**Background**

Schools and training centres teach programming and control on small robots that they own, store and repair themselves. They need a two-wheel robot car kit on which a class can compare a microcontroller with a single-board computer. A broken car should be back in use within the same lesson.

**Goals**

- Drive at 0.5 m/s or more on a level floor, and climb a 1 in 10 ramp.
- Follow a line of 19 mm black tape on a white floor.
- Detect obstacles ahead on the left and right, and measure distances from straight left to straight right.
- Report each wheel's travel in steps of 12 mm or finer.
- Let pupils hand drive and sensor signals to either controller without rewiring.
- Run for 2 hours on a charge at an average of 6 W.
- Let a teacher swap a drive, wheel, sensor or controller in 15 minutes with a screwdriver and spanner, without soldering.

**Constraints**

- Volume: 5,000 a year.
- Stored ready to run in trays of 250 x 180 x 120 mm; mass at most 700 g.
- Supply: 7.4 V nominal, from the schools' loose 18650 lithium-ion cells, charged outside the car.
- Carries both controllers at once: an Arduino UNO R3 pattern board (header rows 48.26 mm apart) and a Raspberry Pi model B (85 x 56 mm, M2.5 holes on 58 x 49 mm, 2 x 20 header).
- Takes plug-in radios: XBee pattern (2.0 mm pitch, rows 22 mm apart), HC-05 and nRF24L01.
- Survives a hand pressing with 20 N anywhere on the chassis.
- Used indoors, on dry, smooth floors.
- The maker is an educational electronics firm with board assembly, machining, sheet cutting, 3D printing and bench assembly. Its suppliers cover mouldings, castings, stampings, turned parts, springs, rubber, extrusions and catalogue components.

## Design

**What the floor and the pupils ask of the car**

At the 0.7 kg limit the car weighs 6.9 N. The ramp takes 0.69 N and rolling about 0.34 N (5% assumed), so 1.03 N in all. On 65 mm wheels that is 1.03 / 2 x 0.0325 = 0.017 N m each. A 20 N hand directly over one wheel loads it with 20 + 3.4 = 23.4 N.

**Decisions**

1. **The main circuit board is the top deck.** It is FR4, 200 x 139 x 1.6 mm, and both controllers plug straight into it. The alternative is a separate chassis plate with the board above it. The controller hanging under that board needs 14.1 mm and the plate 2 mm, which raises the car from 109 to 125 mm; the tray allows 120.

2. **The controllers stack between two decks.** The UNO-type board plugs in under the deck, and the computer stands on a 2 mm acrylic base. The stack sets the gap: 14.1 for the controller, 10.6 to the top of the computer's HDMI shell and 1.3 clear make 26 mm. A rubber foot on that shell stops a controller that slips. A 3 x 21 pin block with jumpers gives each drive or sensor signal to one controller or the other. An UNO-pattern shield on top of the deck carries the XBee radio's sockets, a display and hand controls.

3. **A ball caster carries the tail.** It is 16 mm high and sits 112 mm behind the axle. A swivelling wheel of that height would be tiny, and would need room to swing round at each reversal. Cells, controller and computer all sit behind the axle, so the tail stays down.

4. **Small brushed motors with a four-stage gearbox.** Hobby servos that turn endlessly at 500 deg/s would give 8.7 rad/s x 0.0325 = 0.28 m/s, which is too slow. A size 130 motor at 9,500 rpm through 47.6 to 1 gives 200 rpm, or 0.68 m/s unloaded. The drive is rated at 0.02 N m running and 0.08 at stall, against the 0.017 needed.

5. **Two gear axes besides the motor's, 12 mm apart.** The stages are 9:34, 12:36, 20:28 and 12:36 in module 0.5. The last three share one centre distance, so two cluster gears turn on a steel pin and the third idles on the output shaft. Three stages with 12-tooth pinions after the first would need wheels of about 43 teeth, 22 mm across; the case is 20.3 mm wide inside. At stall the last mesh carries 0.08 / 0.009 = 8.9 N, and its teeth see 8.9 / (2.4 x 0.5 x 0.3) = 25 MPa, against acetal's yield of about 60; repeated stalls are to be tested.

6. **The wheel overhangs on the output shaft.** The shaft is acetal, 5.4 mm across with flats 3.7 apart, the common size for hobby wheels, so spares are easy to find. With 23.4 N at the tread, 16.5 mm from where the flats begin, the stress is 23.4 x 16.5 / 10.1 = 38 MPa, against a yield of about 60. That leaves out the sharp corners where the flats end; they need a radius, and the shaft then a bending test. A separate wheel bearing is left out.

7. **Plates hang the gearmotors.** Each gearbox lies against the deck between two acrylic plates. Their T heads rest on the deck, and two M3 bolts clamp the set. The motors point inward and leave 4.2 mm between their shaft ends.

8. **Travel is read at the wheel shaft.** A disc with 20 slots gives 204 / 20 = 10.2 mm a step, and play in the gears doesn't enter the reading. An optical fork reaches down through the deck. Its body is a push fit in the window, and alone holds the encoder board.

9. **One ultrasonic module on a pan servo.** Three fixed modules would see only three directions. The head weighs about 13 g. With its mass about 20 mm from the axis, reaching 500 deg/s in 0.05 s needs 0.013 x 0.02² x 175 = 0.001 N m; the servo gives 0.06. Two infrared boards look straight ahead.

10. **Five line sensors, 16 mm apart, under the tail.** While it lies under the row, a 19 mm tape covers at least one. They hang 19.6 mm above the floor.

11. **Two cells in series.** They give 7.4 V and 2 x 3.7 x 2.6 = 19 Wh. Two stalled motors take 2.3 A. The 5 V rail's 2.7 A takes about 2.4 A more from the cells, so the peak is 4.7 A behind a 5 A resettable fuse. A warm fuse holds less, so its size is still to be worked out for the heat in the car. The motor bridges are MOSFETs, because a bipolar bridge would lose about 2 V of the 6 V left at low charge. A bare cell run too low can catch fire when recharged, so a two-cell protection circuit on the main board cuts the supply when either cell falls below 2.8 V, and at 10 A in a short circuit. It starts again by itself when charged cells go in. Its 0.01 ohm MOSFET takes 4.7 x 0.01 = 0.05 V at peak load. The holder is 81.6 mm long and its springs take cells of 65 to 70 mm, bare or protected; one 4 mm shorter would shut out those of 67 mm and more.

**Making**

- Boards: FR4, etched, routed and soldered.
- Base, motor plates and servo plate: 2 mm acrylic, laser-cut, with no tool to pay off.
- Gear cases, lids, rims and encoder discs: moulded ABS, 10,000 of each a year. The case's shell has 1.35 mm walls, 0.6 degrees of draft and rounded inside corners.
- Gears and output shafts: moulded acetal. The cluster gears are gated in wells, clear of the working flanks.
- Tyres: natural rubber, moulded and stretched on.
- Bought: motors, servo, caster, cells and holder, brass pillars, connectors, modules, 57 screws and nuts.

**Cables**

Sensor leads are keyed and wired straight, 1 to 1. Obstacle, encoder, head and servo leads pass two windows of 13.5 x 7.6 mm in the deck. The head's lead keeps 70 mm of slack below, of which a full pan takes up to 25.

**Assembly**

1. Solder and test the boards; set the jumpers.
2. Press the pin into the gear lid, stack and grease the gears, and close the case. Push in the motor, hook on its strap and fit the disc.
3. Fit the obstacle boards, drop the motor plates through the deck and bolt the gearmotors between them.
4. Push in the encoder boards; mount the servo and head.
5. Plug in the controller and hang the line sensor board.
6. Fit caster, computer and pillars to the base, then join the decks with six screws.
7. Push on the wheels; add shield, cells and radios.

For service, wheels pull off and radios unplug from above. The six deck screws free the base, which opens the way to both controllers and the gearmotors' nuts.

**Check against the brief**

- Tray: met. The car is 210 x 159 x 109 mm, and 216 long with the head part-turned.
- Mass: met, 594 g by estimate.
- Speed: met by calculation. Rolling drag leaves about 186 rpm, or 0.63 m/s.
- Ramp: met on torque, 0.017 of 0.02 N m; grip to be tested.
- Tape line: not met yet. At 19.6 mm the sensors' signal is weak. They lead only when the car drives tail first, and then the distance sensors look the other way. Before release the row must move under the nose and nearer the floor, where it still clears the foot of the ramp and a push on the nose can't crush it, and be tested there. Still to be worked out are the height at which the sensors read the tape, a stop that meets the floor before they do, and the row's mount and the way of its lead past the base. When the wheels reach the ramp, it already stands (60 - 1.6) / 10 = 5.8 mm high 60 mm ahead of the axle, so row and stop must hang higher than that there.
- Obstacles and distances: the pan covers 90 degrees each way; detection ranges to be tested.
- Wheel travel: met, 10.2 mm.
- Signals to either controller: not met yet. Jumpers hand them over, but the sensors run on 5 V and the computer's inputs stand only 3.3 V. The main board must lower those signals on their way to the computer.
- 7.4 V and loose 18650 cells: met. The holder takes bare and protected cells of 65 to 70 mm, and the main board's protection circuit guards them against deep discharge and short circuit. Its cut-off, and the springs' grip on the shortest and longest cells, are to be tested. A guard against cells put in the wrong way round isn't shown, and must be worked out.
- 2 hours at 6 W: 19 / 6 = 3.2 h before losses; consumption to be tested.
- Controllers and radios: met; all have their sockets or mounts.
- 20 N hand load: shaft at 38 MPa before the effect of its sharp corners; the whole car is to be tested. Nothing supports the nose or the rear corners, so a push there tips the car onto its base.
- 15-minute swap: no soldering is needed; the time for a gearmotor is to be tested. The ribs that grip wheel and disc wear a little at each removal; how many they stand is to be tested.

Two more weak spots stay open. At peak load and 3.53 V a cell the 5 V rail falls to 4.75 V, with no reserve below that, yet the cells may run down to 2.8 V. The rail needs a converter that holds 5 V from a lower input. The shaft runs directly in ABS bores, so their life depends on the grease; if a running test wears them out too soon, they need bushes.

The model doesn't yet include the changes due before release: it still has the line sensors under the tail, the shaft's sharp corners and the present 5 V converter, and nothing that lowers the signals to 3.3 V or guards against cells put in the wrong way round.

design.py (build123d, millimetres) builds the pieces and their assembly, and ends with product, the parts list, where each made piece names the folder of its shop programs. Its other words: bodies: what moves as one, the first standing still; joins: how the copies of a body hold; joints: a tree, each at 0 in the pose drawn; holds_by: the pair that keeps a setting, or hand, or load; flexible: thin and springy; stops: copies that meet at the end of a range; couples: gears, screws, belts and cables; rolls: how it runs on the floor; cables: drawn only; order: each copy with the way it comes from, and how far; show: about six seconds of the product at work; along: threaded on before the wire is fixed; yearly: how many are made in a year; spec: the ratings, loads, sizes and flows of such a product; drives: what moves each axis; tolerances: datums, sizes and fits that matter, by piece. Part 1 of 3:

FILE: design.py
"""A two-wheel teaching robot whose main circuit board is its top deck. +x is the front, +y its left."""
import functools
import math

from build123d import *


# Levels
WHEEL_D, WHEEL_W, WHEEL_Y = 65, 26, 66.5
PCB, ACRYLIC = 1.6, 2
BOX_W = 23  # the gearbox lies against the deck with its narrow side
AXLE_Z = WHEEL_D / 2
DECK_Z = AXLE_Z + BOX_W / 2
DECK_TOP = DECK_Z + PCB
PILLAR_AF, DECK_PILLAR, TRACKER_PILLAR, SERVO_PILLAR = 4.7, 26, 16, 15
BASE_TOP = DECK_Z - DECK_PILLAR
BASE_Z = BASE_TOP - ACRYLIC
M3_HOLE, M2_HOLE, NUT_H = 3.2, 2.2, 2.4
SIDES = (1, -1)  # left, right


def both(*places):
    return [(x, side * y) for x, y in places for side in SIDES]


# Outline of deck and base, left half
NOSE = [(63, 0), (60.5, 14.2), (60.7, 28), (37.5, 69.4)]
FLANK = [(-38.2, 61.7), (-80, 52.3), (-107.7, 43.2), (-128, 24.5), (-137, 0)]
WAIST, RECESS_R, TIP_R = 50, 8, 0.8
BASE_TAIL, BASE_NOTCH = -129, (4.5, 17)
DECK_PILLARS = both((38, 26), (-44.3, 46), (-116.9, 27.3))
TRACKER_X, TRACKER_HOLE_Y = -124.9, 12.6
TRACKER_PILLARS = both((TRACKER_X, TRACKER_HOLE_Y))
SERVO_PILLAR_X, SERVO_PILLAR_Y = 50.7, 12.8
SERVO_PILLARS = both((SERVO_PILLAR_X, SERVO_PILLAR_Y))
OBSTACLE_AT = both((32.9, 40))
CAMERA_HOLES, CAMERA_SLOT_X, CAMERA_SLOT = both((41.7, 13.7), (10.2, 13.7)), 5.6, (1.3, 17.8)  # for the camera kit
WINDOW_X, WINDOW_Y, WINDOW = 22.5, 26.1, (13.5, 7.6)  # cable ways
ENCODER_Y, ENCODER_EAR, DISC_WINDOW, FORK, FORK_GRIP = 21.6, 10.5, (20.6, 6), (6.4, 14, 11), 0.08
FORK_WINDOW = (FORK[0] - FORK_GRIP, FORK[1] - FORK_GRIP)  # a push fit, which alone holds the encoder board
AUX_AT = (-49.5, -34)  # unfitted terminal for a 9 V adapter

# Headers and plugs: 2.54 mm pin headers, JST XH and PH
PITCH, POST, PIN_HOLE, GRIP = 2.54, 0.64, 1.0, 0.02
SOCKET_H, SPACER_H, POST_H, TAIL = 8.5, 2.5, 5.8, 2.6
SHORT_TAIL = 2.1  # leaves 0.6 under the servo
XH_PITCH, XH_BACK, XH_L, XH_H, XH_WALL, XH_AXIS, XH_PLUG = 2.5, 1.2, 7, 5.9, 0.8, 2.95, 10.3
PH_PITCH, PH_BODY, PH_PLUG = 2, (8, 5, 6.6), 8.2
PH_ANCHORS, PH_ANCHOR = 6.8, (1.6, 3)  # lands for the two solder tabs under a JST B2B-PH-SM4-TB
UNO_X, UNO_ROWS = -73.6, 48.26  # Arduino UNO R3 pattern
UNO_HEADERS = {"Analogue": (6, UNO_ROWS / 2, 11.85), "Power": (8, UNO_ROWS / 2, -8.47), "Digital": (8, -UNO_ROWS / 2, 9.31), "Bus": (10, -UNO_ROWS / 2, -15.07)}
UNO_W, UNO_USB_END, SHIELD_END, UNO_END, UNO_NOSE = 53.3, -45.3, -35, 20.7, 23.3
UNO_TAIL = 1.5  # solder joints under the controller
JUMPER_AT, JUMPER_ROWS, JUMPER_H = (-74.9, 36.3), 21, 6
SERIAL_AT, SPI_AT, SERVO_HEADER_AT = (-115.7, 0), (-119.55, 0), (29.4, 0)
# (ways, x, y, the way the mouth faces) of the XH sockets under the deck
DECK_XH = {"left obstacle": (4, 32, 10.6, 90), "right obstacle": (4, 32, -10.6, -90), "left encoder": (3, 20.7, 10.6, 90),
           "right encoder": (3, 20.7, -10.6, -90), "head": (4, 20.6, 0, 180), "tracker": (7, TRACKER_X, 0, 180)}
MOTOR_SOCKETS = both((-40, 17.2))
SWITCHES, SWITCH_BODY, SWITCH_THROW, SWITCH_PITCH = [(-59.4, -46.6), (-92.7, -41)], (9, 3.6, 3.5), 2, 2.5
RECEIVER_AT, RECEIVER_TURN = (-108, 34.3), 135

# Raspberry Pi model B: 85 x 56, M2.5 on 58 x 49
PI_AT, PI_SIZE, PI_PCB, PI_PATTERN = (-79.1, -8.8), (56, 85), 1.4, (49, 58)
PI_SPACER, PI_SOCKET_H = 3, 18.5  # the socket stops 0.6 short of the header's moulding
HDMI_Y, HDMI = -0.5, (15, 11.5, 6.2)  # width, depth, height
BUMPER_D, BUMPER_D2, BUMPER_H, BUMPER_ROUND, BUMPER_GLUE = 8, 7, 2.2, 0.7, 0.2  # on the HDMI shell: a controller that slips lands on it, with its joints still 0.7 clear
PI_HOLES = [(PI_AT[0] + i * PI_PATTERN[0] / 2, PI_AT[1] + k * PI_PATTERN[1] / 2) for i in SIDES for k in SIDES]
PI_HEADER_AT = (PI_AT[0] - PI_PATTERN[0] / 2, PI_AT[1])
PI_TOP = BASE_TOP + PI_SPACER + PI_PCB

# Cells: two 18650
HOLDER_X, HOLDER, CELL_PITCH, CELL_Z, CELL_D, CELL_L = -25.2, (39.8, 81.6, 22.5), 19.1, 13, 18.4, 66
BAY_D = 18.7  # takes the largest 18650 of IEC 61960
CONTACT_W, CONTACT_T, CONTACT_TIP, CONTACT_PRELOAD = 7, 0.3, 46.5, 0.2  # free, each spring stands about 0.8 further in, and so still grips a 65 mm cell; a 70 mm one leaves it 3.5

# Gearbox, about its output shaft, z outward from its inner face
BOX_Y, BOX_T, BOX_FRONT, BOX_REAR, BOX_WALL, BOX_R = 34.4, 14, 12.3, -31.8, 1.35, 2.5
BOX_SPLIT, DRAFT, FLOOR_R = BOX_T / 2, 0.6, 0.5
CORNER_R, ROOT_R = 0.7, 0.4  # of all mouldings: where walls meet, and at the roots of ribs and bosses
BOLT_X, BOLT_PITCH = 9.4, 17.5
BOLTS, CASE_SCREWS, PEGS = both((BOLT_X, BOLT_PITCH / 2)), both((-28.2, 7.9)), both((-20.5, 8.9))
MODULE, PRESSURE, SHIFT, BACKLASH = 0.5, 20, 0.3, 0.08
ADDENDUM, STUB_ADDENDUM, DEDENDUM = 1, 0.9, 1.25  # in modules; the pinions, and the wheel that meets the 9 teeth, are stubbed
STAGES = [(9, 34), (12, 36), (20, 28), (12, 36)]  # pinion, wheel
RATIO = math.prod(wheel / pinion for pinion, wheel in STAGES)
PIN_X = -MODULE * sum(STAGES[3]) / 2
MOTOR_X = PIN_X - MODULE * sum(STAGES[0]) / 2
PIN_D, PIN_L, BOSS_H, END_PLAY, LEAD_IN = 2, 12, 2.4, 0.1, 0.3
PIN_BORE, PIN_SEAT, PIN_GRIP = 2.08, 2.05, 0.02  # with all play taken up, each mesh keeps a contact ratio of 1.1 or more
GEAR_Z, GEAR_W, CLUSTER_H, OUTPUT_W = (2.5, 4.6, 6.8, 9), 1.8, (4.2, 4.3, 4.7), 2.4
GATE_X, GATE_WELL = (4.5, 6.5, 4.7), (2.2, 0.3)  # each cluster is gated in a well in its back
PINION_Z, PINION_W, PINION_CAP, PINION_NOSE = 1, 3.4, 1, 0.5
SHAFT_D, SHAFT_FLAT, SHAFT_BORE, SHAFT_ENDS, SHAFT_SHOULDER = 5.4, 3.7, 5.52, (-14, 23.6), 15.6  # TT wheel shaft
FIT_BAND, PIN_BAND = 0.04, 0.035  # each way from the size, on the moulded shaft with its bores, and on the pin's bores
SOCKET_PLAY, SOCKET_GRIP, SOCKET_RIB_D, SOCKET_RIB_PITCH, SOCKET_RIB_ANGLE = 0.1, 0.1, 0.6, 5.85, 30  # four crush ribs hold wheel and disc on the shaft
MOTOR_Z, MOTOR_D, MOTOR_FLAT, CAN_L, CAP_L, MOTOR_BOSS = -4.7, 20, 15, 20, 5, 6.15  # size 130 motor
MOTOR_CORNER, MOTOR_SHAFT, KNURL_D, PINION_BORE = 1.5, 2, 2.04, 1.94
POCKET_L, POCKET_WALL, POCKET_PLAY, POCKET_DRAFT = 15.2, 1.45, 0.1, 0.8
RIB_R, RIB_CRUSH, RIB_Y, RIB_RAMP = 0.6, 0.04, 4, 1.5  # six crush ribs centre the motor in its pocket
HOOK_Y, HOOK_W, HOOK_OUT, HOOK_H, FRONT_HOOK_Z = 4.4, 2.4, 1.8, 2.2, -2.4
STRAP_T, STRAP_STRETCH = 0.5, 0.3
DISC_D, DISC_T, DISC_SLOTS, DISC_SLOT, DISC_HUB = 25, 1.6, 20, (7.4, 11, 1.3), (8.2, 6.4)
DISC_Z = ENCODER_Y - BOX_Y - DISC_T / 2
FORK_GAP, FORK_THROAT, ENCODER_LIFT = 5, 8.3, 4.5
FORK_SHOULDER = 1  # the fork is pushed into the deck's window until this seats, which puts its beam on the disc's slots
PLATE_W, PLATE_HEAD, PLATE_FOOT, PLATE_SLOT = 8.2, (11.6, 3.2), 3.3, (8.6, 2.4)

# Wheels, z outward from the middle of the tread
LIP_R, SEAT_R, BARREL_R, RIM_WALL = 26.5, 25.1, 23.4, 1.5
SEAT_Z, FLANGE_Z, BEAD_STRETCH = 11.3, 11.6, 0.55
SPOKES, STAR_TOP, STAR_EDGE, WINDOW_APEX, WINDOW_ANGLE, WINDOW_R, DISH_R = 5, 11.6, 9, 9.2, 43, 3.5, 8.6
RECESS_D, RECESS_DEPTH, HUB_D, SPOKE_R = 13.4, 4.5, 9, 1.2
RECESS_WALL, NOSE_EASE = 1.2, 1.1  # leave room for the mould's steel between the recess and each window
HUB_END = BOX_Y + SHAFT_SHOULDER - WHEEL_Y
WHEEL_TURN = (5, -35)
TREAD_SECTORS, TREAD_BLOCKS, TREAD_SIPES, TREAD_NOTCHES = 10, 30, 80, 40
TREAD_RINGS, GROOVE_W, GROOVE_DEPTH, TYRE_WALL = (2.2, 5.5), 0.7, 0.7, 2.2

# Caster
CASTER_X, CASTER_HOLES, CASTER_D, CASTER_FLANGE, BALL_D = -112, 38, 26, 0.8, 12

# Head: SG90 servo, about its output, z from the underside of its ears
PAN_X, SERVO_CASE, SERVO_UP, SERVO_DOWN, SERVO_COLLAR = 36.1, (22.8, 12.2), 7.3, 15.9, 4.3
SERVO_MID, SERVO_EARS, SERVO_HOLES, SERVO_EAR_T = 5.3, 32.3, 27.8, 2.5
SPLINE_D, SPLINE_TOP, HORN_TOP, HORN_T, HORN_REACH, HORN_SCREW_Y = 4.8, 14.8, 16.8, 1.5, 16.5, 7
SERVO_PLATE = (34, 31)
SERVO_Z = DECK_TOP + SERVO_PILLAR + ACRYLIC
ADAPTER_X, ADAPTER_W, ADAPTER_XH, ADAPTER_SOCKET_X, ADAPTER_HOLES = (-12.8, 16.4), 31.4, (4, -6.9, 0, 180), 12.2, both((2.8, 12.8))
SONAR, SONAR_BACK, SONAR_PIN_Z, CAN_D, CAN_H, CAN_PITCH = (45, 20), 3.9, 1.8, 16, 12, 26  # HC-SR04

# Sensor boards, about their screw, fork or pillars
OBSTACLE_X, OBSTACLE_W, OBSTACLE_XH, TRIMMER_AT, LAMP_X, LAMP_Y, LAMP_Z = (-12.7, 18.2), 15, (4, -4.6, 0, 180), (6.9, -3.6), 16.6, 3.9, 1.7
ENCODER_X, ENCODER_W, ENCODER_XH, FORK_PINS = (-4.4, 11.6), 16.4, (3, 4.1, 0, 0), (2.54, 10)
TRACKER_BAR, TRACKER_BAR_X, TRACKER_TAB, TRACKER_XH = (9, 78), -6.6, (6.9, 34), (7, -2.6, 0, 0)
LINE_SENSORS, LINE_PITCH, LINE_X, LINE_PINS, LINE_BODY, LINE_LIFT = 5, 16, -7.4, (2.8, 2.2), (6.4, 4.9, 6.5), 0.3  # ITR20001

# Shield, about the middle of the UNO pattern
SHIELD_Z = DECK_TOP + SOCKET_H + SPACER_H
DISPLAY_AT, DISPLAY, DISPLAY_SLOT, FLEX_BEND = (8.2, -24.8), (26.7, 19.3), (23, 1.6), 1  # the tail turns down FLEX_BEND beyond the glass
FLEX_T, FLEX_NECK, FLEX_END, FLEX_BACK, TAPE = 0.15, 12, (22, 5), 8, (24, 14, 0.2)
FLEX_WAYS, FLEX_PITCH = 30, 0.7  # tail of the 0.96 inch SSD1306 panel
FLEX_Y = DISPLAY_AT[1] + DISPLAY[1] / 2 + FLEX_BEND
BUZZER_AT, BUZZER_PINS, THUMBWHEEL_AT, JOYSTICK_AT, SELECTOR_AT = (-14.8, -23.6), 5, (-14.1, -10.3), (-15.4, 8.6), (16.9, 19)
THUMBWHEEL_PINS = [(-3.5, -2.5), (3.5, 0), (-3.5, 2.5)]
POT_TRAVEL, POT_LUG_H, POT_PLAY = 270, 0.4, 0.04  # thumbwheel and trimmers turn from stop to stop
THUMBWHEEL_SHAFT, TRIMMER_ROTOR = (4, 3), (3.1, 2.8)  # diameter, level of its foot
JOYSTICK_D, JOYSTICK_PIVOT, JOYSTICK_TILT = 3, 1.7, 6
XBEE_AT, XBEE_ROWS, XBEE_PITCH, XBEE_SOCKET_H = (12.3, 3.2), 22, 2, 4.5  # XBee pattern

ON_FLOOR = (Align.CENTER, Align.CENTER, Align.MIN)


def block(x, y, z, mode=Mode.ADD):
    """A box between pairs of limits; a single number is a width about zero."""
    spans = [sorted(v) if isinstance(v, tuple) else (-v / 2, v / 2) for v in (x, y, z)]
    with Locations(tuple(low for low, _ in spans)):
        Box(*(high - low for low, high in spans), align=Align.MIN, mode=mode)


def rounds(places, d, z, mode=Mode.ADD):
    with Locations(*[(x, y, min(z)) for x, y in places]):
        Cylinder(d / 2, abs(z[1] - z[0]), align=ON_FLOOR, mode=mode)


def posts(places, z, size=POST, mode=Mode.ADD):
    with Locations(*[(x, y, min(z)) for x, y in places]):
        Box(size, size, abs(z[1] - z[0]), align=ON_FLOOR, mode=mode)


def grid(nx, ny, at=(0, 0), pitch=PITCH, pitch_y=None):
    return [(at[0] + (i - (nx - 1) / 2) * pitch, at[1] + (k - (ny - 1) / 2) * (pitch_y or pitch)) for i in range(nx) for k in range(ny)]


def turned(places, at, angle):
    c, s = math.cos(math.radians(angle)), math.sin(math.radians(angle))
    return [(at[0] + x * c - y * s, at[1] + x * s + y * c) for x, y in places]


def star(points, tip_d, root_d, at=(0, 0)):
    return [turned([((root_d if k % 2 else tip_d) / 2, 0)], at, k * 180 / points)[0] for k in range(2 * points)]


def xh_pins(ways, x=0, y=0, angle=0, below=False):
    """In the order of the plug's cavities, on whichever side the socket stands: so every lead is wired straight, 1 to 1."""
    return turned(grid(1, ways, pitch=-XH_PITCH if below else XH_PITCH), (x, y), angle)


def uno_pins(name, x=0):
    ways, row, y = UNO_HEADERS[name]
    return grid(1, ways, (x + row, y))


def holes(places, d):
    with Locations(*places):
        Circle(d / 2, mode=Mode.SUBTRACT)


def corners_at(sketch, places):
    return [v for v in sketch.vertices() if any(math.dist((v.X, v.Y), p) < 0.01 for p in places)]


def sharp_edges(part, inside=True):
    """The inside corners of a part, or its outside ones, that are not rounded yet."""
    faces, found = {}, []
    for face in part.faces():
        for edge in face.edges():
            faces.setdefault(edge, []).append(face)
    for edge, pair in faces.items():
        at = edge.position_at(0.5)
        across = pair[0].normal_at(at) - pair[-1].normal_at(at)
        if across.length > 0.5 and part.is_inside(at + across * 0.02) == inside:
            found.append(edge)
    return found


# ---------------------------------------------------------------- deck and acrylic plates
DECK_PINS = {**{name: uno_pins(name, UNO_X) for name in UNO_HEADERS}, **{name: xh_pins(*socket, below=True) for name, socket in DECK_XH.items()},
             "jumpers": grid(JUMPER_ROWS, 3, JUMPER_AT), "computer": grid(2, 20, PI_HEADER_AT), "serial": grid(1, 4, SERIAL_AT), "spi": grid(2, 4, SPI_AT),
             "servo": grid(3, 2, SERVO_HEADER_AT), "receiver": turned(grid(1, 3), RECEIVER_AT, RECEIVER_TURN), "aux": grid(1, 2, AUX_AT)}
DECK_SCREWS = DECK_PILLARS + TRACKER_PILLARS + SERVO_PILLARS + OBSTACLE_AT
ENCODER_HOLES = both((0, ENCODER_Y - ENCODER_EAR), (0, ENCODER_Y + ENCODER_EAR))  # stay empty, as the ears above them do


def chassis_outline():
    """Three lobes in front, a recess for each wheel and a round tail."""
    recess = [(NOSE[-1][0], WAIST), (FLANK[0][0], WAIST)]
    with BuildSketch() as outline:
        with BuildLine():
            way = (0, 1)
            for a, b in zip(NOSE, NOSE[1:]):
                way = TangentArc(a, b, tangent=way) % 1
            Polyline(NOSE[-1], *recess, FLANK[0])
            way = (0, 1)
            for a, b in zip(FLANK[::-1], FLANK[-2::-1]):
                way = TangentArc(a, b, tangent=way) % 1
            mirror(about=Plane.XZ)
        make_face()
        fillet(corners_at(outline, both(*recess)), RECESS_R)
        fillet(corners_at(outline, both(NOSE[-1], FLANK[0])), TIP_R)
    return outline.sketch


def deck_outline():
    with BuildSketch() as deck:
        add(chassis_outline())
        before = [(v.X, v.Y) for v in deck.vertices()]
        with Locations(*both((WINDOW_X, WINDOW_Y))):
            Rectangle(*WINDOW, mode=Mode.SUBTRACT)
        with Locations(*both((0, ENCODER_Y))):
            Rectangle(*DISC_WINDOW, mode=Mode.SUBTRACT)
            Rectangle(*FORK_WINDOW, mode=Mode.SUBTRACT)
        with Locations(*both((BOLT_X, BOX_Y - ACRYLIC / 2), (BOLT_X, BOX_Y + BOX_T + ACRYLIC / 2))):
            Rectangle(*PLATE_SLOT, mode=Mode.SUBTRACT)
        fillet([v for v in deck.vertices() if all(math.dist((v.X, v.Y), p) > 0.01 for p in before)], 0.5)
        with Locations((CAMERA_SLOT_X, 0)):
            SlotOverall(*CAMERA_SLOT[::-1], rotation=90, mode=Mode.SUBTRACT)
    return deck.sketch


def make_main_board():
    with BuildPart() as board:
        with BuildSketch():
            add(deck_outline())
            holes(DECK_SCREWS + ENCODER_HOLES, M3_HOLE)
            holes(CAMERA_HOLES, M2_HOLE)
            holes([p for pins in DECK_PINS.values() for p in pins], PIN_HOLE)
        extrude(amount=PCB)
    return board.part


def make_base():
    with BuildPart() as base:
        with BuildSketch() as plan:
            add(chassis_outline())
            with Locations((BASE_TAIL, 0)):
                Rectangle(20, 2 * WAIST, align=(Align.MAX, Align.CENTER), mode=Mode.SUBTRACT)
                Rectangle(2 * BASE_NOTCH[0], BASE_NOTCH[1], mode=Mode.SUBTRACT)
            fillet(corners_at(plan, both(*[(BASE_TAIL + x, BASE_NOTCH[1] / 2) for x in (0, BASE_NOTCH[0])])), 1.5)
            holes(DECK_SCREWS + both((CASTER_X, CASTER_HOLES / 2)), M3_HOLE)
            holes(PI_HOLES, 2.7)
        extrude(amount=ACRYLIC)
    return base.part


def make_motor_plate():
    """About the axle's height; its head bears on top of the deck."""
    neck, foot = DECK_TOP - AXLE_Z, -BOLT_PITCH / 2 - PLATE_FOOT
    with BuildPart() as plate:
        with BuildSketch() as plan:
            with Locations((0, foot)):
                Rectangle(PLATE_W, neck - foot, align=(Align.CENTER, Align.MIN))
            with Locations((0, neck)):
                Rectangle(*PLATE_HEAD, align=(Align.CENTER, Align.MIN))
            fillet([v for v in plan.vertices() if abs(v.Y - neck) > 0.1], 1)
            holes(both((0, BOLT_PITCH / 2)), M3_HOLE)
        extrude(amount=ACRYLIC)
    return plate.part


def make_servo_plate():
    with BuildPart() as plate:
        with BuildSketch():
            RectangleRounded(*SERVO_PLATE, 3)
            Rectangle(SERVO_CASE[0] + 0.4, SERVO_CASE[1] + 0.4, mode=Mode.SUBTRACT)
            holes(grid(2, 2, pitch=2 * (SERVO_PILLAR_X - PAN_X - SERVO_MID), pitch_y=2 * SERVO_PILLAR_Y), M3_HOLE)
            holes(grid(2, 1, pitch=SERVO_HOLES), M2_HOLE)
        extrude(amount=ACRYLIC)
    return plate.part


# ---------------------------------------------------------------- small boards
OBSTACLE_PINS = {"socket": xh_pins(*OBSTACLE_XH), "emitter": grid(1, 2, (LAMP_X, -LAMP_Y)), "receiver": grid(1, 2, (LAMP_X, LAMP_Y)),
                 "trimmer": turned([(-1.27, -PITCH), (1.27, 0), (-1.27, PITCH)], TRIMMER_AT, 0)}
ENCODER_PINS = {"socket": xh_pins(*ENCODER_XH), "fork": grid(2, 2, pitch=FORK_PINS[0], pitch_y=FORK_PINS[1])}
LINE_AT = grid(1, LINE_SENSORS, (LINE_X, 0), LINE_PITCH)
TRACKER_PINS = {"socket": xh_pins(*TRACKER_XH), **{k: grid(2, 2, at, *LINE_PINS) for k, at in enumerate(LINE_AT)}}
ADAPTER_PINS = {"socket": xh_pins(*ADAPTER_XH, below=True), "sonar": grid(1, 4, (ADAPTER_SOCKET_X, 0))}
SHIELD_PINS = {**{name: uno_pins(name) for name in UNO_HEADERS}, "buzzer": grid(2, 1, BUZZER_AT, BUZZER_PINS),
               "thumbwheel": turned(THUMBWHEEL_PINS, THUMBWHEEL_AT, 0), "selector": grid(3, 2, SELECTOR_AT)}
XBEE_PINS = grid(10, 2, XBEE_AT, XBEE_PITCH, XBEE_ROWS)
FINE_HOLE = 0.8


def pin_holes(pins, d=PIN_HOLE):
    holes([p for places in pins.values() for p in places], d)


def obstacle_outline():
    with BuildSketch() as plan:
        with Locations((sum(OBSTACLE_X) / 2, 0)):
            RectangleRounded(OBSTACLE_X[1] - OBSTACLE_X[0], OBSTACLE_W, 1)
    return plan.sketch


def make_obstacle_board():
    with BuildPart() as board:
        with BuildSketch():
            add(obstacle_outline())
            holes([(0, 0)], M3_HOLE)
            pin_holes(OBSTACLE_PINS)
        extrude(amount=PCB)
    return board.part


def encoder_outline():
    with BuildSketch() as plan:
        with Locations((sum(ENCODER_X) / 2, 0)):
            Rectangle(ENCODER_X[1] - ENCODER_X[0], ENCODER_W)
        SlotCenterToCenter(2 * ENCODER_EAR, 6.4, rotation=90)
        fillet([v for v in plan.vertices() if abs(abs(v.Y) - ENCODER_W / 2) < 0.01], 0.55)
    return plan.sketch


def make_encoder_board():
    with BuildPart() as board:
        with BuildSketch():
            add(encoder_outline())
            holes(both((0, ENCODER_EAR)), M3_HOLE)
            pin_holes(ENCODER_PINS)
        extrude(amount=PCB)
    return board.part


def tracker_outline():
    with BuildSketch() as plan:
        with Locations((TRACKER_BAR_X, 0)):
            SlotOverall(*TRACKER_BAR[::-1], rotation=90)
            Rectangle(TRACKER_TAB[0] - TRACKER_BAR_X, TRACKER_TAB[1], align=(Align.MIN, Align.CENTER))
        fillet([v for v in plan.vertices() if abs(abs(v.Y) - TRACKER_TAB[1] / 2) < 0.01], 3)
    return plan.sketch


def make_tracker_board():
    with BuildPart() as board:
        with BuildSketch():
            add(tracker_outline())
            holes(both((0, TRACKER_HOLE_Y)), M3_HOLE)
            holes(TRACKER_PINS["socket"], PIN_HOLE)
            holes([p for k in range(LINE_SENSORS) for p in TRACKER_PINS[k]], FINE_HOLE)
        extrude(amount=PCB)
    return board.part


def adapter_outline():
    with BuildSketch() as plan:
        with Locations((sum(ADAPTER_X) / 2, 0)):
            RectangleRounded(ADAPTER_X[1] - ADAPTER_X[0], ADAPTER_W, 3.5)
        Circle(3.25, mode=Mode.SUBTRACT)  # reaches the horn's screw
    return plan.sketch


def make_adapter_board():
    with BuildPart() as board:
        with BuildSketch():
            add(adapter_outline())
            holes(ADAPTER_HOLES, M3_HOLE)
            holes(both((0, HORN_SCREW_Y)), 2)
            pin_holes(ADAPTER_PINS)
        extrude(amount=PCB)
    return board.part


def uno_outline(end):
    """The Arduino UNO R3 outline, with its stepped nose."""
    half, step = UNO_W / 2, UNO_NOSE - UNO_END
    with BuildSketch() as plan:
        Polygon((-half, end), (half, end), (half, UNO_END), (half - step, UNO_END), (half - 2 * step, UNO_NOSE), (-11.2, UNO_NOSE), (-11.2 - step, UNO_END), (-half, UNO_END), align=None)
        fillet(plan.vertices(), 1)
    return plan.sketch


def shield_outline():
    with BuildSketch() as plan:
        add(uno_outline(SHIELD_END))
        with Locations((DISPLAY_AT[0], FLEX_Y)):
            SlotOverall(*DISPLAY_SLOT, mode=Mode.SUBTRACT)
    return plan.sketch


def make_shield_board():
    with BuildPart() as board:
        with BuildSketch():
            add(shield_outline())
            pin_holes(SHIELD_PINS)
            holes(XBEE_PINS, FINE_HOLE)
        extrude(amount=PCB)
    return board.part


# ---------------------------------------------------------------- gearbox
def gear_outline(teeth, shift, turn=0, addendum=STUB_ADDENDUM):
    """Involute teeth, the first on +x turned by turn pitches; each flank is the arc through three points of the involute."""
    alpha, pitch_r = math.radians(PRESSURE), MODULE * teeth / 2
    base, tip, root = pitch_r * math.cos(alpha), pitch_r + MODULE * (addendum + shift), pitch_r - MODULE * (DEDENDUM - shift)
    involute = lambda a: math.tan(a) - a
    half = lambda r: (MODULE * (math.pi / 2 + 2 * shift * math.tan(alpha)) - BACKLASH / 2) / (2 * pitch_r) + involute(alpha) - involute(math.acos(min(base / r, 1)))
    start, edges = max(base, root), []
    for k in range(teeth):
        at = lambda r, side, n=k: Vector(r, 0).rotate(Axis.Z, math.degrees(2 * math.pi * (n + turn) / teeth + side * half(r)))
        for side in SIDES:
            edges.append(Edge.make_three_point_arc(at(start, side), at((start + tip) / 2, side), at(tip, side)))
            if start > root:
                edges.append(Edge.make_line(at(root, side), at(start, side)))
        edges += [Edge.make_line(at(tip, -1), at(tip, 1)), Edge.make_line(at(root, 1), at(root, -1, k + 1))]
    face = Face(Wire.combine(edges)[0])
    return face if face.normal_at().Z > 0 else -face


def lead_ins(places, d, mouth, way):
    """A chamfer at the mouth of each hole; way is the sign of z from there inward."""
    with Locations(*[(x, y, min(mouth, mouth + way * LEAD_IN)) for x, y in places]):
        Cone(*(d / 2 + LEAD_IN, d / 2)[::way], LEAD_IN, align=ON_FLOOR, mode=Mode.SUBTRACT)


def make_pinion():
    """About its closed end, which stops it on the motor's shaft and leads its teeth into mesh."""
    top, tip = PINION_CAP + PINION_W, MODULE * (STAGES[0][0] / 2 + STUB_ADDENDUM + SHIFT)
    with BuildPart() as pinion:
        extrude(gear_outline(STAGES[0][0], SHIFT), top)
        Cone(tip - PINION_NOSE, tip - PINION_NOSE + top, top, align=ON_FLOOR, mode=Mode.INTERSECT)
        rounds([(0, 0)], PINION_BORE, (PINION_CAP, top), Mode.SUBTRACT)  # pressed on the knurl of the motor's 2 mm shaft
        lead_ins([(0, 0)], PINION_BORE, top, -1)
    return pinion.part


def cluster(stage, bore):
    """The wheel of one stage with the pinion of the next."""
    with BuildPart() as gear:
        extrude(gear_outline(STAGES[stage][1], -SHIFT, 0.5, ADDENDUM if stage else STUB_ADDENDUM), GEAR_W)
        extrude(gear_outline(STAGES[stage + 1][0], SHIFT), CLUSTER_H[stage])
        Hole(bore / 2)
        lead_ins([(0, 0)], bore, CLUSTER_H[stage], -1)
        with Locations((GATE_X[stage], 0)):
            Cone(GATE_WELL[0] / 2, GATE_WELL[0] / 2 - GATE_WELL[1], GATE_WELL[1], align=ON_FLOOR, mode=Mode.SUBTRACT)
    return gear.part


def make_first_gear():
    return cluster(0, PIN_BORE)


def make_second_gear():
    return cluster(1, SHAFT_BORE)


def make_third_gear():
    return cluster(2, PIN_BORE)


def flatted(d, flat):
    """A circle with two flats across y."""
    with BuildSketch() as section:
        Circle(d / 2)
        Rectangle(d, flat, mode=Mode.INTERSECT)
    return section.sketch


def make_output_shaft():
    low, high = SHAFT_ENDS
    wheel_z, lead, core = GEAR_Z[3], 0.4, 0.95
    with BuildPart() as shaft:
        with BuildSketch(Plane.XZ):
            Polygon((core, low), (SHAFT_D / 2 - lead, low), (SHAFT_D / 2, low + lead), (SHAFT_D / 2, high - lead), (SHAFT_D / 2 - lead, high), (core, high), (core - 0.17, (low + high) / 2), align=None)
        revolve()
        for z in ((low, DISC_Z + DISC_HUB[1]), (SHAFT_SHOULDER, high)):  # disc and wheel stop where the flats end
            for side in SIDES:
                block(SHAFT_D, (side * SHAFT_FLAT / 2, side * SHAFT_D), z, Mode.SUBTRACT)
        with BuildSketch(Plane.XY.offset(wheel_z)):
            add(gear_outline(STAGES[3][1], -SHIFT, addendum=ADDENDUM))
            Circle(2, mode=Mode.SUBTRACT)
        extrude(amount=OUTPUT_W)
        with BuildSketch(Plane.XY.offset(wheel_z)):  # thrust collar
            Circle(4)
            Circle(2, mode=Mode.SUBTRACT)
        extrude(amount=BOX_T - BOSS_H - END_PLAY - wheel_z)
    return shaft.part


def box_outline(z, inset=0):
    with BuildSketch(Plane.XY.offset(z)) as plan:
        with Locations(((BOX_FRONT + BOX_REAR) / 2, 0)):
            RectangleRounded(BOX_FRONT - BOX_REAR - 2 * inset, BOX_W - 2 * inset, BOX_R - inset * 0.6)
    return plan.sketch


def bosses(places, d, floor, top, mode=Mode.ADD):
    """Drafted bosses that narrow from floor to top."""
    height = abs(top - floor)
    radii = (d / 2 + height * math.tan(math.radians(DRAFT)), d / 2)
    with Locations(*[(x, y, min(floor, top)) for x, y in places]):
        Cone(*(radii if top > floor else radii[::-1]), height, align=ON_FLOOR, mode=mode)


def cored(places, d, mouth, end):
    """Drafted holes that narrow to d at their end."""
    bosses(places, d, mouth, end, Mode.SUBTRACT)


def hook_windows():
    """Openings in the floor through which the front hooks are moulded."""
    wall = MOTOR_X + MOTOR_FLAT / 2 + POCKET_WALL
    with BuildPart() as windows:
        with BuildSketch(Plane.XY.offset(FRONT_HOOK_Z)):
            with Locations(*both((wall - 0.1, HOOK_Y))):
                Rectangle(HOOK_OUT + 0.3, HOOK_W + 0.3, align=(Align.MIN, Align.CENTER))
        extrude(amount=BOX_WALL - FRONT_HOOK_Z, taper=-3)
    return windows.part


def motor_section(more, z):
    with BuildSketch(Plane.XY.offset(z)) as section:
        with Locations((MOTOR_X, 0)):
            Circle(MOTOR_D / 2 + more)
            Rectangle(MOTOR_FLAT + 2 * more, 2 * MOTOR_D, mode=Mode.INTERSECT)
        fillet([v for v in section.vertices() if abs(v.Y) > 1], MOTOR_CORNER + more)
    return section.sketch


def make_gear_case():
    with BuildPart() as pocket:
        block(100, 100, (0, 1))
        extrude(motor_section(POCKET_WALL, 0), -POCKET_L, taper=POCKET_DRAFT)
        fillet(sharp_edges(pocket.part), CORNER_R)
        extrude(box_outline(0), -POCKET_L, taper=DRAFT, mode=Mode.INTERSECT)
    with BuildPart() as room:  # for the motor, round its seat
        extrude(motor_section(POCKET_PLAY / 2, 0), -POCKET_L, taper=-POCKET_DRAFT)
        bosses([(MOTOR_X, 0)], 9, 0, MOTOR_Z, Mode.SUBTRACT)
        fillet(room.edges().group_by(Axis.Z)[-1], CORNER_R)
    with BuildPart() as case:
        extrude(box_outline(0), BOX_SPLIT, taper=DRAFT)
        extrude(box_outline(BOX_WALL, BOX_WALL), BOX_SPLIT, taper=-DRAFT, mode=Mode.SUBTRACT)
        bosses(BOLTS, 5, BOX_WALL, BOX_SPLIT)
        bosses(CASE_SCREWS, 6, BOX_WALL, BOX_SPLIT)
        bosses(PEGS, 4, BOX_WALL, BOX_SPLIT)
        rounds([(PIN_X, 0)], 4.2, (BOX_WALL, BOSS_H))
        bosses([(0, 0)], 8.2, BOX_WALL, GEAR_Z[1] - END_PLAY)
        fillet([edge for edge in sharp_edges(case.part) if edge.center().Z > BOX_WALL + 1], CORNER_R)
        fillet(sharp_edges(case.part), FLOOR_R)
        block((-4.5, -1), 9, (BOSS_H, GEAR_Z[1]), Mode.SUBTRACT)  # the first gear passes here
        # Motor pocket, seat and strap hooks
        add(pocket.part)
        for way, catch in ((1, FRONT_HOOK_Z), (-1, 0)):
            wall = MOTOR_X + way * (MOTOR_FLAT / 2 + POCKET_WALL)
            with BuildSketch(Plane.XZ.offset(HOOK_Y), Plane.XZ.offset(-HOOK_Y)):
                ramp = [(wall - way * 0.5, catch), (wall + way * HOOK_OUT, catch), (wall + way * HOOK_OUT, catch - 0.8), (wall - way * 0.5, catch - HOOK_H)]
                Polygon(*ramp[::-way], align=None)
            extrude(amount=HOOK_W / 2, both=True)
        add(room.part, mode=Mode.SUBTRACT)
        sunk = RIB_R - RIB_CRUSH
        ribs = grid(2, 2, (MOTOR_X, 0), MOTOR_FLAT + 2 * sunk, 2 * RIB_Y) + both((MOTOR_X, MOTOR_D / 2 + sunk))
        rounds(ribs, 2 * RIB_R, (RIB_RAMP - POCKET_L, 0))
        with Locations(*[(x, y, -POCKET_L) for x, y in ribs]):
            Cone(RIB_R / 2, RIB_R, RIB_RAMP, align=ON_FLOOR)
        add(hook_windows(), mode=Mode.SUBTRACT)
        cored([(MOTOR_X, 0)], MOTOR_BOSS + POCKET_PLAY, BOX_WALL, MOTOR_Z)
        cored([(0, 0)], SHAFT_BORE, BOX_SPLIT, 0)
        rounds([(PIN_X, 0)], PIN_SEAT, ((BOX_T - PIN_L) / 2 - END_PLAY, BOSS_H), Mode.SUBTRACT)
        cored(BOLTS, M3_HOLE, BOX_SPLIT, 0)
        cored(CASE_SCREWS, 1.55, BOX_SPLIT, 1)
        cored(PEGS, 1.85, BOX_SPLIT, BOX_SPLIT - 4)
        lead_ins([(MOTOR_X, 0)], MOTOR_BOSS + POCKET_PLAY, MOTOR_Z, 1)
        lead_ins([(0, 0)], SHAFT_BORE + 0.1, GEAR_Z[1] - END_PLAY, -1)
        lead_ins([(PIN_X, 0)], PIN_SEAT, BOSS_H, -1)
        lead_ins(PEGS, 1.95, BOX_SPLIT, -1)
    return case.part


LID_SCREW_Z = BOX_T - 2.5


def make_gear_lid():
    ceiling, inset = BOX_T - BOX_WALL, BOX_SPLIT * math.tan(math.radians(DRAFT))
    with BuildPart() as lid:
        extrude(box_outline(BOX_SPLIT, inset), BOX_T - BOX_SPLIT, taper=DRAFT)
        extrude(box_outline(ceiling, BOX_WALL + inset), -BOX_SPLIT, taper=-DRAFT, mode=Mode.SUBTRACT)
        fillet(lid.edges().filter_by_position(Axis.Z, ceiling - 0.01, ceiling + 0.01), FLOOR_R)
        bosses(BOLTS, 5, ceiling, BOX_SPLIT)
        bosses(CASE_SCREWS, 6, ceiling, BOX_SPLIT)
        bosses(PEGS, 3.6, ceiling, BOX_SPLIT)
        rounds(PEGS, 1.82, (BOX_SPLIT - 1.6, BOX_SPLIT))
        chamfer(lid.edges().group_by(Axis.Z)[0], 0.3)
        rounds([(PIN_X, 0)], 4.2, (BOX_T - BOSS_H, ceiling))
        rounds([(0, 0)], 8.2, (BOX_T - BOSS_H, ceiling))
        rounds([(0, 0)], SHAFT_BORE, (BOX_SPLIT, BOX_T), Mode.SUBTRACT)
        rounds([(PIN_X, 0)], PIN_D - PIN_GRIP, (BOX_SPLIT, (BOX_T + PIN_L) / 2), Mode.SUBTRACT)  # holds the pin while the gears are stacked
        lead_ins([(0, 0)], SHAFT_BORE, BOX_T - BOSS_H, 1)
        lead_ins([(PIN_X, 0)], PIN_D - PIN_GRIP, BOX_T - BOSS_H, 1)
        cored(BOLTS, M3_HOLE, BOX_T, BOX_SPLIT)
        cored(CASE_SCREWS, 2.2, BOX_T, BOX_SPLIT)
        cored(PEGS, 1.8, BOX_T, BOX_SPLIT + BOX_WALL)  # keeps the wall even
        rounds(CASE_SCREWS, 4.1, (LID_SCREW_Z, BOX_T), Mode.SUBTRACT)
    return lid.part


def make_gear_pin():
    with BuildPart() as pin:
        Cylinder(PIN_D / 2, PIN_L, align=ON_FLOOR)
        chamfer(pin.edges().filter_by(GeomType.CIRCLE), 0.2)
    return pin.part


MOTOR_END = MOTOR_Z - CAN_L - CAP_L
MOTOR_TABS = both((MOTOR_X - MOTOR_FLAT / 2 - 1.6, 5.3))
MOTOR_TAB_Z = MOTOR_END + 3


def make_motor_can():
    with BuildPart() as can:
        extrude(motor_section(0, MOTOR_Z), -CAN_L)
        fillet(can.edges().group_by(Axis.Z)[-1], 0.8)
        rounds([(MOTOR_X, 0)], MOTOR_BOSS, (MOTOR_Z, MOTOR_Z + 1.6))
        rounds([(MOTOR_X, 0)], 2.06, (MOTOR_END, 0), Mode.SUBTRACT)
    return can.part


def make_motor_cap():  # holds the brushes and the suppressor
    with BuildPart() as cap:
        extrude(motor_section(0, MOTOR_END), CAP_L)
        fillet(cap.edges().group_by(Axis.Z)[0], 1)
        rounds([(MOTOR_X, 0)], 6, (MOTOR_END - 2, MOTOR_END))
        rounds([(MOTOR_X, 0)], 2.06, (MOTOR_END - 2, MOTOR_Z), Mode.SUBTRACT)
    return cap.part


def make_motor_tabs():
    with BuildPart() as tabs:
        for x, y in MOTOR_TABS:
            block((x - 1, MOTOR_X - MOTOR_FLAT / 2), (y - 1, y + 1), (MOTOR_TAB_Z, MOTOR_TAB_Z + 0.3))
        rounds(MOTOR_TABS, 1.1, (MOTOR_END, MOTOR_Z), Mode.SUBTRACT)
    return tabs.part


def make_motor_shaft():
    with BuildPart() as shaft:
        rounds([(MOTOR_X, 0)], MOTOR_SHAFT, (MOTOR_END - 2.6, PINION_Z + PINION_W))
        chamfer(shaft.edges().filter_by(GeomType.CIRCLE), 0.3)
        with BuildSketch(Plane.XY.offset(PINION_Z)):  # straight knurl
            Polygon(*star(12, KNURL_D, PINION_BORE - 0.04, (MOTOR_X, 0)), align=None)
        extrude(amount=PINION_W - 0.8)
    return shaft.part


def make_motor_strap():
    """Drawn short by its stretch, with which it pulls the motor onto its seat."""
    wall, flat, bar, end = MOTOR_FLAT / 2 + POCKET_WALL + 0.25, MOTOR_FLAT / 2 + 0.1, 1.8, MOTOR_END + STRAP_STRETCH
    path = [(-wall, bar), (-wall, -POCKET_L), (-flat, end), (flat, end), (wall, -POCKET_L), (wall, FRONT_HOOK_Z + bar)]
    outer = [(x + math.copysign(STRAP_T, x), z - STRAP_T * (z == end)) for x, z in path]
    with BuildPart() as strap:
        with BuildSketch(Plane.XZ):
            Polygon(*[(MOTOR_X + x, z) for x, z in (path + outer[::-1])[::-1]], align=None)
        extrude(amount=7.3, both=True)
        for side in SIDES:
            block(100, (side * 4.1, side * 8), (MOTOR_END - 1, -8), Mode.SUBTRACT)
        for way, catch in ((1, FRONT_HOOK_Z), (-1, 0)):
            block((MOTOR_X, MOTOR_X + way * 12), 2 * HOOK_Y + HOOK_W + 0.4, (catch - HOOK_H - 0.5, catch), Mode.SUBTRACT)
        rounds([(MOTOR_X, 0)], 6.1, (MOTOR_END - 1, MOTOR_END + 1), Mode.SUBTRACT)
    return strap.part


def shaft_socket(z, depth):
    """A push fit on the TT shaft, with a lead-in: the flats drive, and ribs grip the round. depth is signed along z from the mouth."""
    extrude(Plane.XY.offset(z) * flatted(SHAFT_D + SOCKET_PLAY, SHAFT_FLAT + SOCKET_PLAY), depth, mode=Mode.SUBTRACT)
    rounds(both(*turned(grid(2, 1, pitch=SOCKET_RIB_PITCH), (0, 0), SOCKET_RIB_ANGLE)), SOCKET_RIB_D, (z, z + depth))
    extrude(Plane.XY.offset(z) * flatted(SHAFT_D - SOCKET_GRIP, SHAFT_FLAT), depth, mode=Mode.SUBTRACT)
    extrude(Plane.XY.offset(z) * flatted(SHAFT_D + 0.6, SHAFT_FLAT + 0.6), math.copysign(0.7, depth), taper=30, mode=Mode.SUBTRACT)


def make_encoder_disc():
    inner, outer, width = DISC_SLOT
    with BuildPart() as disc:
        with BuildSketch():
            Circle(DISC_D / 2)
            with PolarLocations((inner + outer) / 2, DISC_SLOTS):
                Rectangle(outer - inner, width, mode=Mode.SUBTRACT)
        extrude(amount=DISC_T)
        bosses([(0, 0)], DISC_HUB[0], DISC_T, DISC_HUB[1])
        shaft_socket(DISC_HUB[1], -DISC_HUB[1])
    return disc.part


# ---------------------------------------------------------------- wheels
def dish(r):
    """The level of the spokes' face."""
    return STAR_TOP - (STAR_TOP - STAR_EDGE) * (r - DISH_R) / (BARREL_R - DISH_R)


def star_body(reach):
    """The dished body from which the spokes are cut."""
    floor, r = STAR_TOP - RECESS_DEPTH, RECESS_D / 2
    with BuildPart() as body:
        with BuildSketch(Plane.XZ) as section:
            Polygon((0, 0), (reach, 0), (reach, dish(reach)), (DISH_R, STAR_TOP), (r, STAR_TOP), (r - 0.5, floor), (0, floor), align=None)
            fillet(corners_at(section, [(r - 0.5, floor)]), CORNER_R)
            fillet(corners_at(section, [(r, STAR_TOP)]), SPOKE_R)
            fillet(corners_at(section, [(DISH_R, STAR_TOP)]), 6)
        revolve()
    return body.part


def spoke_windows(more, nose=0.0):
    angle = math.radians(WINDOW_ANGLE)
    apex, far = WINDOW_APEX - more / math.sin(angle), LIP_R - 1
    with BuildPart() as window:
        with BuildSketch() as plan:
            Polygon((apex, 0), (far, -(far - apex) * math.tan(angle)), (far, (far - apex) * math.tan(angle)), align=None)
            fillet(plan.vertices().sort_by(Axis.X)[0], WINDOW_R + more + nose)
        extrude(amount=STAR_TOP + 1, taper=-2)
    return [window.part.rotate(Axis.Z, 360 / SPOKES * (k + 0.5)) for k in range(SPOKES)]

def spoke_hollow():
    """The room under the spokes and the recess."""
    floor, r, reach = STAR_TOP - RECESS_DEPTH - RIM_WALL, RECESS_D / 2 + RECESS_WALL, BARREL_R - 0.3
    with BuildPart() as hollow:
        with BuildSketch(Plane.XZ) as section:
            Polygon((0, 0), (reach, 0), (reach - 0.1, dish(reach) - RIM_WALL), (r, dish(r) - RIM_WALL), (r - 0.4, floor), (0, floor), align=None)
            fillet(corners_at(section, [(r - 0.4, floor)]), CORNER_R + RECESS_WALL)
        revolve()
        for window in spoke_windows(RIM_WALL, NOSE_EASE):
            add(window, mode=Mode.SUBTRACT)
        fillet([edge for edge in sharp_edges(hollow.part, inside=False) if edge.bounding_box().max.Z > 0.1], CORNER_R)
    return hollow.part


def make_rim():
    half, floor = WHEEL_W / 2, STAR_TOP - RECESS_DEPTH - RIM_WALL
    with BuildPart() as barrel:
        with BuildSketch(Plane.XZ) as section:
            seat, step = both((SEAT_R, SEAT_Z)), (SEAT_R - 0.5, half - 1)
            Polygon((BARREL_R, 0), (BARREL_R + 0.25, -half), (LIP_R, -half), (LIP_R, -FLANGE_Z), *seat[::-1], (LIP_R, FLANGE_Z), (LIP_R, half),
                    (SEAT_R - 0.2, half), step, (BARREL_R + 0.2, half - 1.5), align=None)
            fillet(corners_at(section, [*seat, step]), CORNER_R)
        revolve()
    with BuildPart() as hub:  # with its ribs
        with BuildSketch(Plane.XY.offset(STAR_TOP)):
            with PolarLocations(9, SPOKES):
                Rectangle(12, 1.4)
        extrude(amount=-20, taper=DRAFT)
        with BuildSketch(Plane.XZ):
            Polygon((0, -8), (HUB_D / 2 - 0.5, -8), (12.5, 3), (12.8, STAR_TOP - 1.4), (7.4, STAR_TOP - 1), (7, floor + 0.5), (0, floor + 0.5), align=None)
        revolve(mode=Mode.INTERSECT)
        bosses([(0, 0)], HUB_D - 0.4, floor + 0.5, HUB_END)
    with BuildPart() as rim:
        add(star_body(BARREL_R + 0.8))
        for window in spoke_windows(0):
            add(window, mode=Mode.SUBTRACT)
        fillet([edge for edge in sharp_edges(rim.part, inside=False) if edge.bounding_box().min.Z > 1 and min(math.hypot(p.X, p.Y) for p in edge.positions((0, 0.5, 1))) < BARREL_R], SPOKE_R)
        outer, inner = barrel.part.split(Plane.XY, Keep.BOTH)
        add(outer)
        fillet([edge for edge in sharp_edges(rim.part) if edge.bounding_box().max.Z > 0.1], CORNER_R)
        add(inner)
        add(spoke_hollow(), mode=Mode.SUBTRACT)
        add(hub.part)
        fillet([edge for edge in sharp_edges(rim.part) if math.hypot(edge.center().X, edge.center().Y) < 15], ROOT_R)
        socket = SHAFT_ENDS[1] - SHAFT_SHOULDER + 0.3
        shaft_socket(HUB_END, socket)
        with Locations((0, 0, HUB_END + socket)):
            Cone(1.7, 1.5, floor - HUB_END - socket, align=ON_FLOOR, mode=Mode.SUBTRACT)
    return rim.part


def tyre_section():
    """A hollow shell whose two beads are stretched over the rim's seat."""
    r, half, bead = WHEEL_D / 2, WHEEL_W / 2, SEAT_R - BEAD_STRETCH
    shoulder, inside = (r - 1, half - 2.4), (r - TYRE_WALL - 0.7, half - 3.6)
    with BuildSketch(Plane.XZ) as section:
        with BuildLine():
            for s in SIDES:
                Polyline(*[(a, s * b) for a, b in ((LIP_R + 1.2, SEAT_Z - 0.8), (LIP_R, SEAT_Z - 2), (bead, SEAT_Z - 2), (bead, SEAT_Z), (LIP_R, FLANGE_Z), (LIP_R + 0.1, half - 0.3))])
                ThreePointArc((LIP_R + 0.1, s * (half - 0.3)), (r - 3, s * (half - 0.1)), (shoulder[0], s * shoulder[1]))
                ThreePointArc((LIP_R + 1.2, s * (SEAT_Z - 0.8)), (LIP_R + 2.3, s * (SEAT_Z - 0.9)), (inside[0], s * inside[1]))
            ThreePointArc(shoulder, (r, 0), (shoulder[0], -shoulder[1]))
            ThreePointArc(inside, (r - TYRE_WALL, 0), (inside[0], -inside[1]))
        make_face()
        fillet(corners_at(section.sketch_local, both((bead, SEAT_Z))), CORNER_R)
    return section.sketch


def tread_groove(path, width, z, lean):
    """A cutter along path (round the tyre, across it), whose floor leans with the crown at z."""
    left, right = [], []
    ways = [(Vector(b) - Vector(a)).normalized() for a, b in zip(path, path[1:])]
    for point, before, after in zip(path, ways[:1] + ways, ways + ways[-1:]):
        out = Vector(-(before + after).Y, (before + after).X) * (width / 2 / (1 + before.dot(after)))
        left.append(Vector(point) + out)
        right.append(Vector(point) - out)
    floor = WHEEL_D / 2 - GROOVE_DEPTH - (z / (WHEEL_W / 2 - 2.4)) ** 2
    plane = Plane((floor, 0, z), (0, 1, 0), (math.cos(math.radians(lean)), 0, math.sin(math.radians(lean))))
    return Solid.extrude(Face(Wire.make_polygon([plane.from_local_coords(p) for p in left + right[::-1]])), plane.z_dir * 2)


@functools.cache
def tyre_sector():
    """One repeat of the tread: four rings, notches in the middle rib, slanted sipes, and triple zigzags over the shoulders."""
    span, cutters = 360 / TREAD_SECTORS, []
    for s in SIDES:
        zigzags = [tread_groove([(1.55 * k + a, s * b) for a, b in ((0.5, -3.4), (1.3, -1.9 + 0.45 * k), (-1.2, -0.8 + 0.45 * k), (-1.2, 5))], 0.55, s * 9, s * 10) for k in (-1, 0, 1)]
        sipe = tread_groove([(-1.1, -s * 1.6), (1.1, s * 1.6)], GROOVE_W, s * sum(TREAD_RINGS) / 2, s * 4)
        notch = tread_groove([(-0.5, -s * 0.95), (0.5, s * 0.95)], GROOVE_W, s * 1.2, 0)
        for shapes, count, phase in ((zigzags, TREAD_BLOCKS, 0.5), ([sipe], TREAD_SIPES, 0.3), ([notch], TREAD_NOTCHES, 0.5 + s / 4)):
            steps = range(count // TREAD_SECTORS) if count != TREAD_SIPES else range(-1, count // TREAD_SECTORS + 1)
            cutters += [shape.rotate(Axis.Z, 360 / count * (k + phase)) for shape in shapes for k in steps]
    with BuildPart() as sector:
        with BuildSketch(Plane.XZ):
            add(Plane.XZ.to_local_coords(tyre_section()))
            with Locations(*[(WHEEL_D / 2 - GROOVE_DEPTH - 0.05 - z * 0.05, s * z) for z in TREAD_RINGS for s in SIDES]):
                Rectangle(2, GROOVE_W + 0.1, align=(Align.MIN, Align.CENTER), mode=Mode.SUBTRACT)
        revolve(revolution_arc=span)
    return sector.part.cut(*cutters)


def all_round(sector):
    """The ring that the repeats of a tread sector make."""
    span = 360 / TREAD_SECTORS
    ends = [Plane.XZ, Plane.XZ.rotated((0, 0, span))]
    skin = [f for f in sector.faces() if not any(all(abs(end.to_local_coords(Vector(v)).Z) < 1e-4 for v in f.vertices()) for end in ends)]
    return Solid(Shell([face.rotate(Axis.Z, k * span) for k in range(TREAD_SECTORS) for face in skin]))


def make_tyre():
    with BuildPart() as tyre:
        add(all_round(tyre_sector()), clean=False)
    return tyre.part


# ---------------------------------------------------------------- fasteners
def pan_screw(d, length, head, height, tip=0.0):
    """Cross-recessed pan head: ISO 7045, or a tapping screw with a point of length tip."""
    point = (0.2, tip) if tip else (d * 0.38, d * 0.12)
    with BuildPart() as screw:
        with BuildSketch(Plane.XZ):
            with BuildLine():
                Polyline((head * 0.28, height), (0, height), (0, -length), (point[0], -length), (d / 2, point[1] - length), (d / 2, 0), (head / 2, 0), (head / 2, height * 0.42))
                TangentArc((head / 2, height * 0.42), (head * 0.28, height), tangent=(0, 1))
            make_face()
        revolve()
        for turn in (0, 90):
            with BuildSketch(Plane.XZ.rotated((0, 0, turn))):
                Polygon((-d * 0.15, height * 0.3), (d * 0.15, height * 0.3), (d * 0.52, height), (-d * 0.52, height), align=None)
            extrude(amount=d * 0.11, both=True, mode=Mode.SUBTRACT)
    return screw.part


def make_screw():
    return pan_screw(3, 6, 5.6, 2.4)


def make_caster_screw():
    return pan_screw(3, 8, 5.6, 2.4)


def make_sensor_screw():
    return pan_screw(3, 10, 5.6, 2.4)


def make_motor_bolt():
    return pan_screw(3, 25, 5.6, 2.4)


def make_computer_screw():
    return pan_screw(2.5, 10, 5, 2.1)


def make_case_screw():
    return pan_screw(2, 10, 3.8, 1.66, 1.6)


def make_ear_screw():
    return pan_screw(2, 8, 4, 1.6)


def make_horn_screw():
    return pan_screw(1.7, 5, 3.2, 1.41, 1.36)


def hex_nut(d, flats, height, collar=0.0):
    """ISO 4032, or ISO 10511 with the collar that holds its nylon ring."""
    r, corner, bevel = flats / 2, flats * 0.6, flats * 0.062
    top = [(r - 0.15, height), (r - 0.55, height + collar), (d / 2, height + collar)] if collar else [(d / 2, height)]
    with BuildPart() as nut:
        with BuildSketch(Plane.XZ):
            Polygon((d / 2, 0), (r, 0), (corner, bevel), (corner, height - bevel), (r, height), *top, align=None)
        revolve()
        with BuildSketch():
            RegularPolygon(r, 6, major_radius=False)
        extrude(amount=height + collar, mode=Mode.INTERSECT)
    return nut.part


def make_nut():
    return hex_nut(3, 5.5, NUT_H)


def make_lock_nut():
    return hex_nut(3, 5.5, NUT_H, 1.6)


def make_computer_nut():
    return hex_nut(2.5, 5, 2)


def make_ear_nut():
    return hex_nut(2, 4, 1.6)


PILLAR_THREAD = 6


def pillar(length):
    with BuildPart() as part:
        with BuildSketch():
            RegularPolygon(PILLAR_AF / 2, 6, major_radius=False)
        extrude(amount=length)
        for z in ((0, PILLAR_THREAD), (length - PILLAR_THREAD, length)):
            rounds([(0, 0)], 3, z, Mode.SUBTRACT)
    return part.part


def make_deck_pillar():
    return pillar(DECK_PILLAR)


def make_tracker_pillar():
    return pillar(TRACKER_PILLAR)


def make_servo_pillar():
    return pillar(SERVO_PILLAR)


def sleeve(d, bore, length):
    with BuildPart() as part:
        Cylinder(d / 2, length, align=ON_FLOOR)
        Hole(bore / 2)
    return part.part


def make_computer_spacer():
    return sleeve(5, 2.7, PI_SPACER)


def make_bumper_foot():
    with BuildPart() as foot:
        with Locations((0, 0, -(BUMPER_H + BUMPER_GLUE) / 2)):
            Cone(BUMPER_D2 / 2, BUMPER_D / 2, BUMPER_H - BUMPER_GLUE)
        fillet(foot.edges().group_by(Axis.Z)[0], BUMPER_ROUND)
    return foot.part


def make_bumper_glue():
    with BuildPart() as glue:
        with Locations((0, 0, -BUMPER_GLUE / 2)):
            Cylinder(BUMPER_D / 2 - 0.2, BUMPER_GLUE)
    return glue.part


# ---------------------------------------------------------------- caster, cells
def make_caster_cup():
    """About the floor under its ball."""
    r, flange = CASTER_D / 2, BASE_Z - CASTER_FLANGE
    with BuildPart() as cup:
        with BuildSketch(Plane.XY.offset(flange)):
            with BuildLine():
                CenterArc((0, 0), r + 2, 0, 360)
                for centre in both((0, CASTER_HOLES / 2)):
                    CenterArc(centre, 5, 0, 360)
            make_hull()
            holes(both((0, CASTER_HOLES / 2)), 3.4)
        extrude(amount=CASTER_FLANGE)
        with BuildSketch(Plane.XZ):
            with BuildLine():
                Polyline((r, 10), (r, flange), (0, flange), (0, 2.6), (6.8, 2.6), (8, 3.6), (8.4, 5.6))
                TangentArc((r, 10), (8.4, 5.6), tangent=(0, -1))
            make_face()
        revolve()
        with Locations((0, 0, BALL_D / 2)):
            Sphere(BALL_D / 2 + 0.04, mode=Mode.SUBTRACT)
    return cup.part


def make_caster_ball():
    with BuildPart() as ball:
        Sphere(BALL_D / 2)
    return ball.part


END_RIB, END_WALL, CONTACT_TOP, CONTACT_EAR, LUG = 0.8, 1.5, 19, 8, (1.8, 2, 6.2)
CONTACT_Y = HOLDER[1] / 2 - END_RIB - END_WALL


def make_cell_holder():
    width, length, height = HOLDER
    half, wall, cells = length / 2, CONTACT_Y + END_WALL, grid(2, 1, pitch=CELL_PITCH)
    side = [(wall, 0), (wall, height), (CONTACT_Y, height), (CONTACT_Y - 2.5, 17.5), (27, 16.5), (22, 11.5), (12.8, 10.5), (12, 6.5)]
    with BuildPart() as holder:
        with BuildSketch(Plane.YZ):
            Polygon(*side, *[(-y, z) for y, z in side[::-1]], align=None)
        extrude(amount=width / 2, both=True)
        block(CELL_PITCH + BAY_D + 0.1, 2 * CONTACT_Y, (9, height), Mode.SUBTRACT)
        with Locations(*[Location((x, 0, CELL_Z + (BAY_D - CELL_D) / 2), (90, 0, 0)) for x, _ in cells]):
            Cylinder(BAY_D / 2, 2 * CONTACT_Y, mode=Mode.SUBTRACT)
        for s in SIDES:
            for x in (-width / 2, -4.6, 3.4, width / 2 - 1.2):
                block((x, x + 1.2), (s * wall, s * half), (0, height))
            for x, _ in cells:
                lane = (x - CONTACT_W / 2 - 0.2, x + CONTACT_W / 2 + 0.2)
                block(lane, (s * (CONTACT_Y - 1), s * half), (0, CONTACT_T), Mode.SUBTRACT)
                block(lane, (s * (CONTACT_Y - 1), s * CONTACT_Y), (0, 9), Mode.SUBTRACT)
                block((x - LUG[0] / 2, x + LUG[0] / 2), (s * wall, s * (wall + 1.2)), LUG[1:])
                with Locations(Location((x, s * wall, 14.5), (90, 0, 0))):
                    Cylinder(1.2, 1, mode=Mode.SUBTRACT)
            for y in (-5.5, 5.5):
                block((s * (width / 2 - 3.4), s * (width / 2 - 1.2)), (y - 3.3, y + 3.3), (0, 9), Mode.SUBTRACT)
        rounds(grid(2, 2, pitch=CELL_PITCH, pitch_y=56), 3.2, (0, 9), Mode.SUBTRACT)
    return holder.part
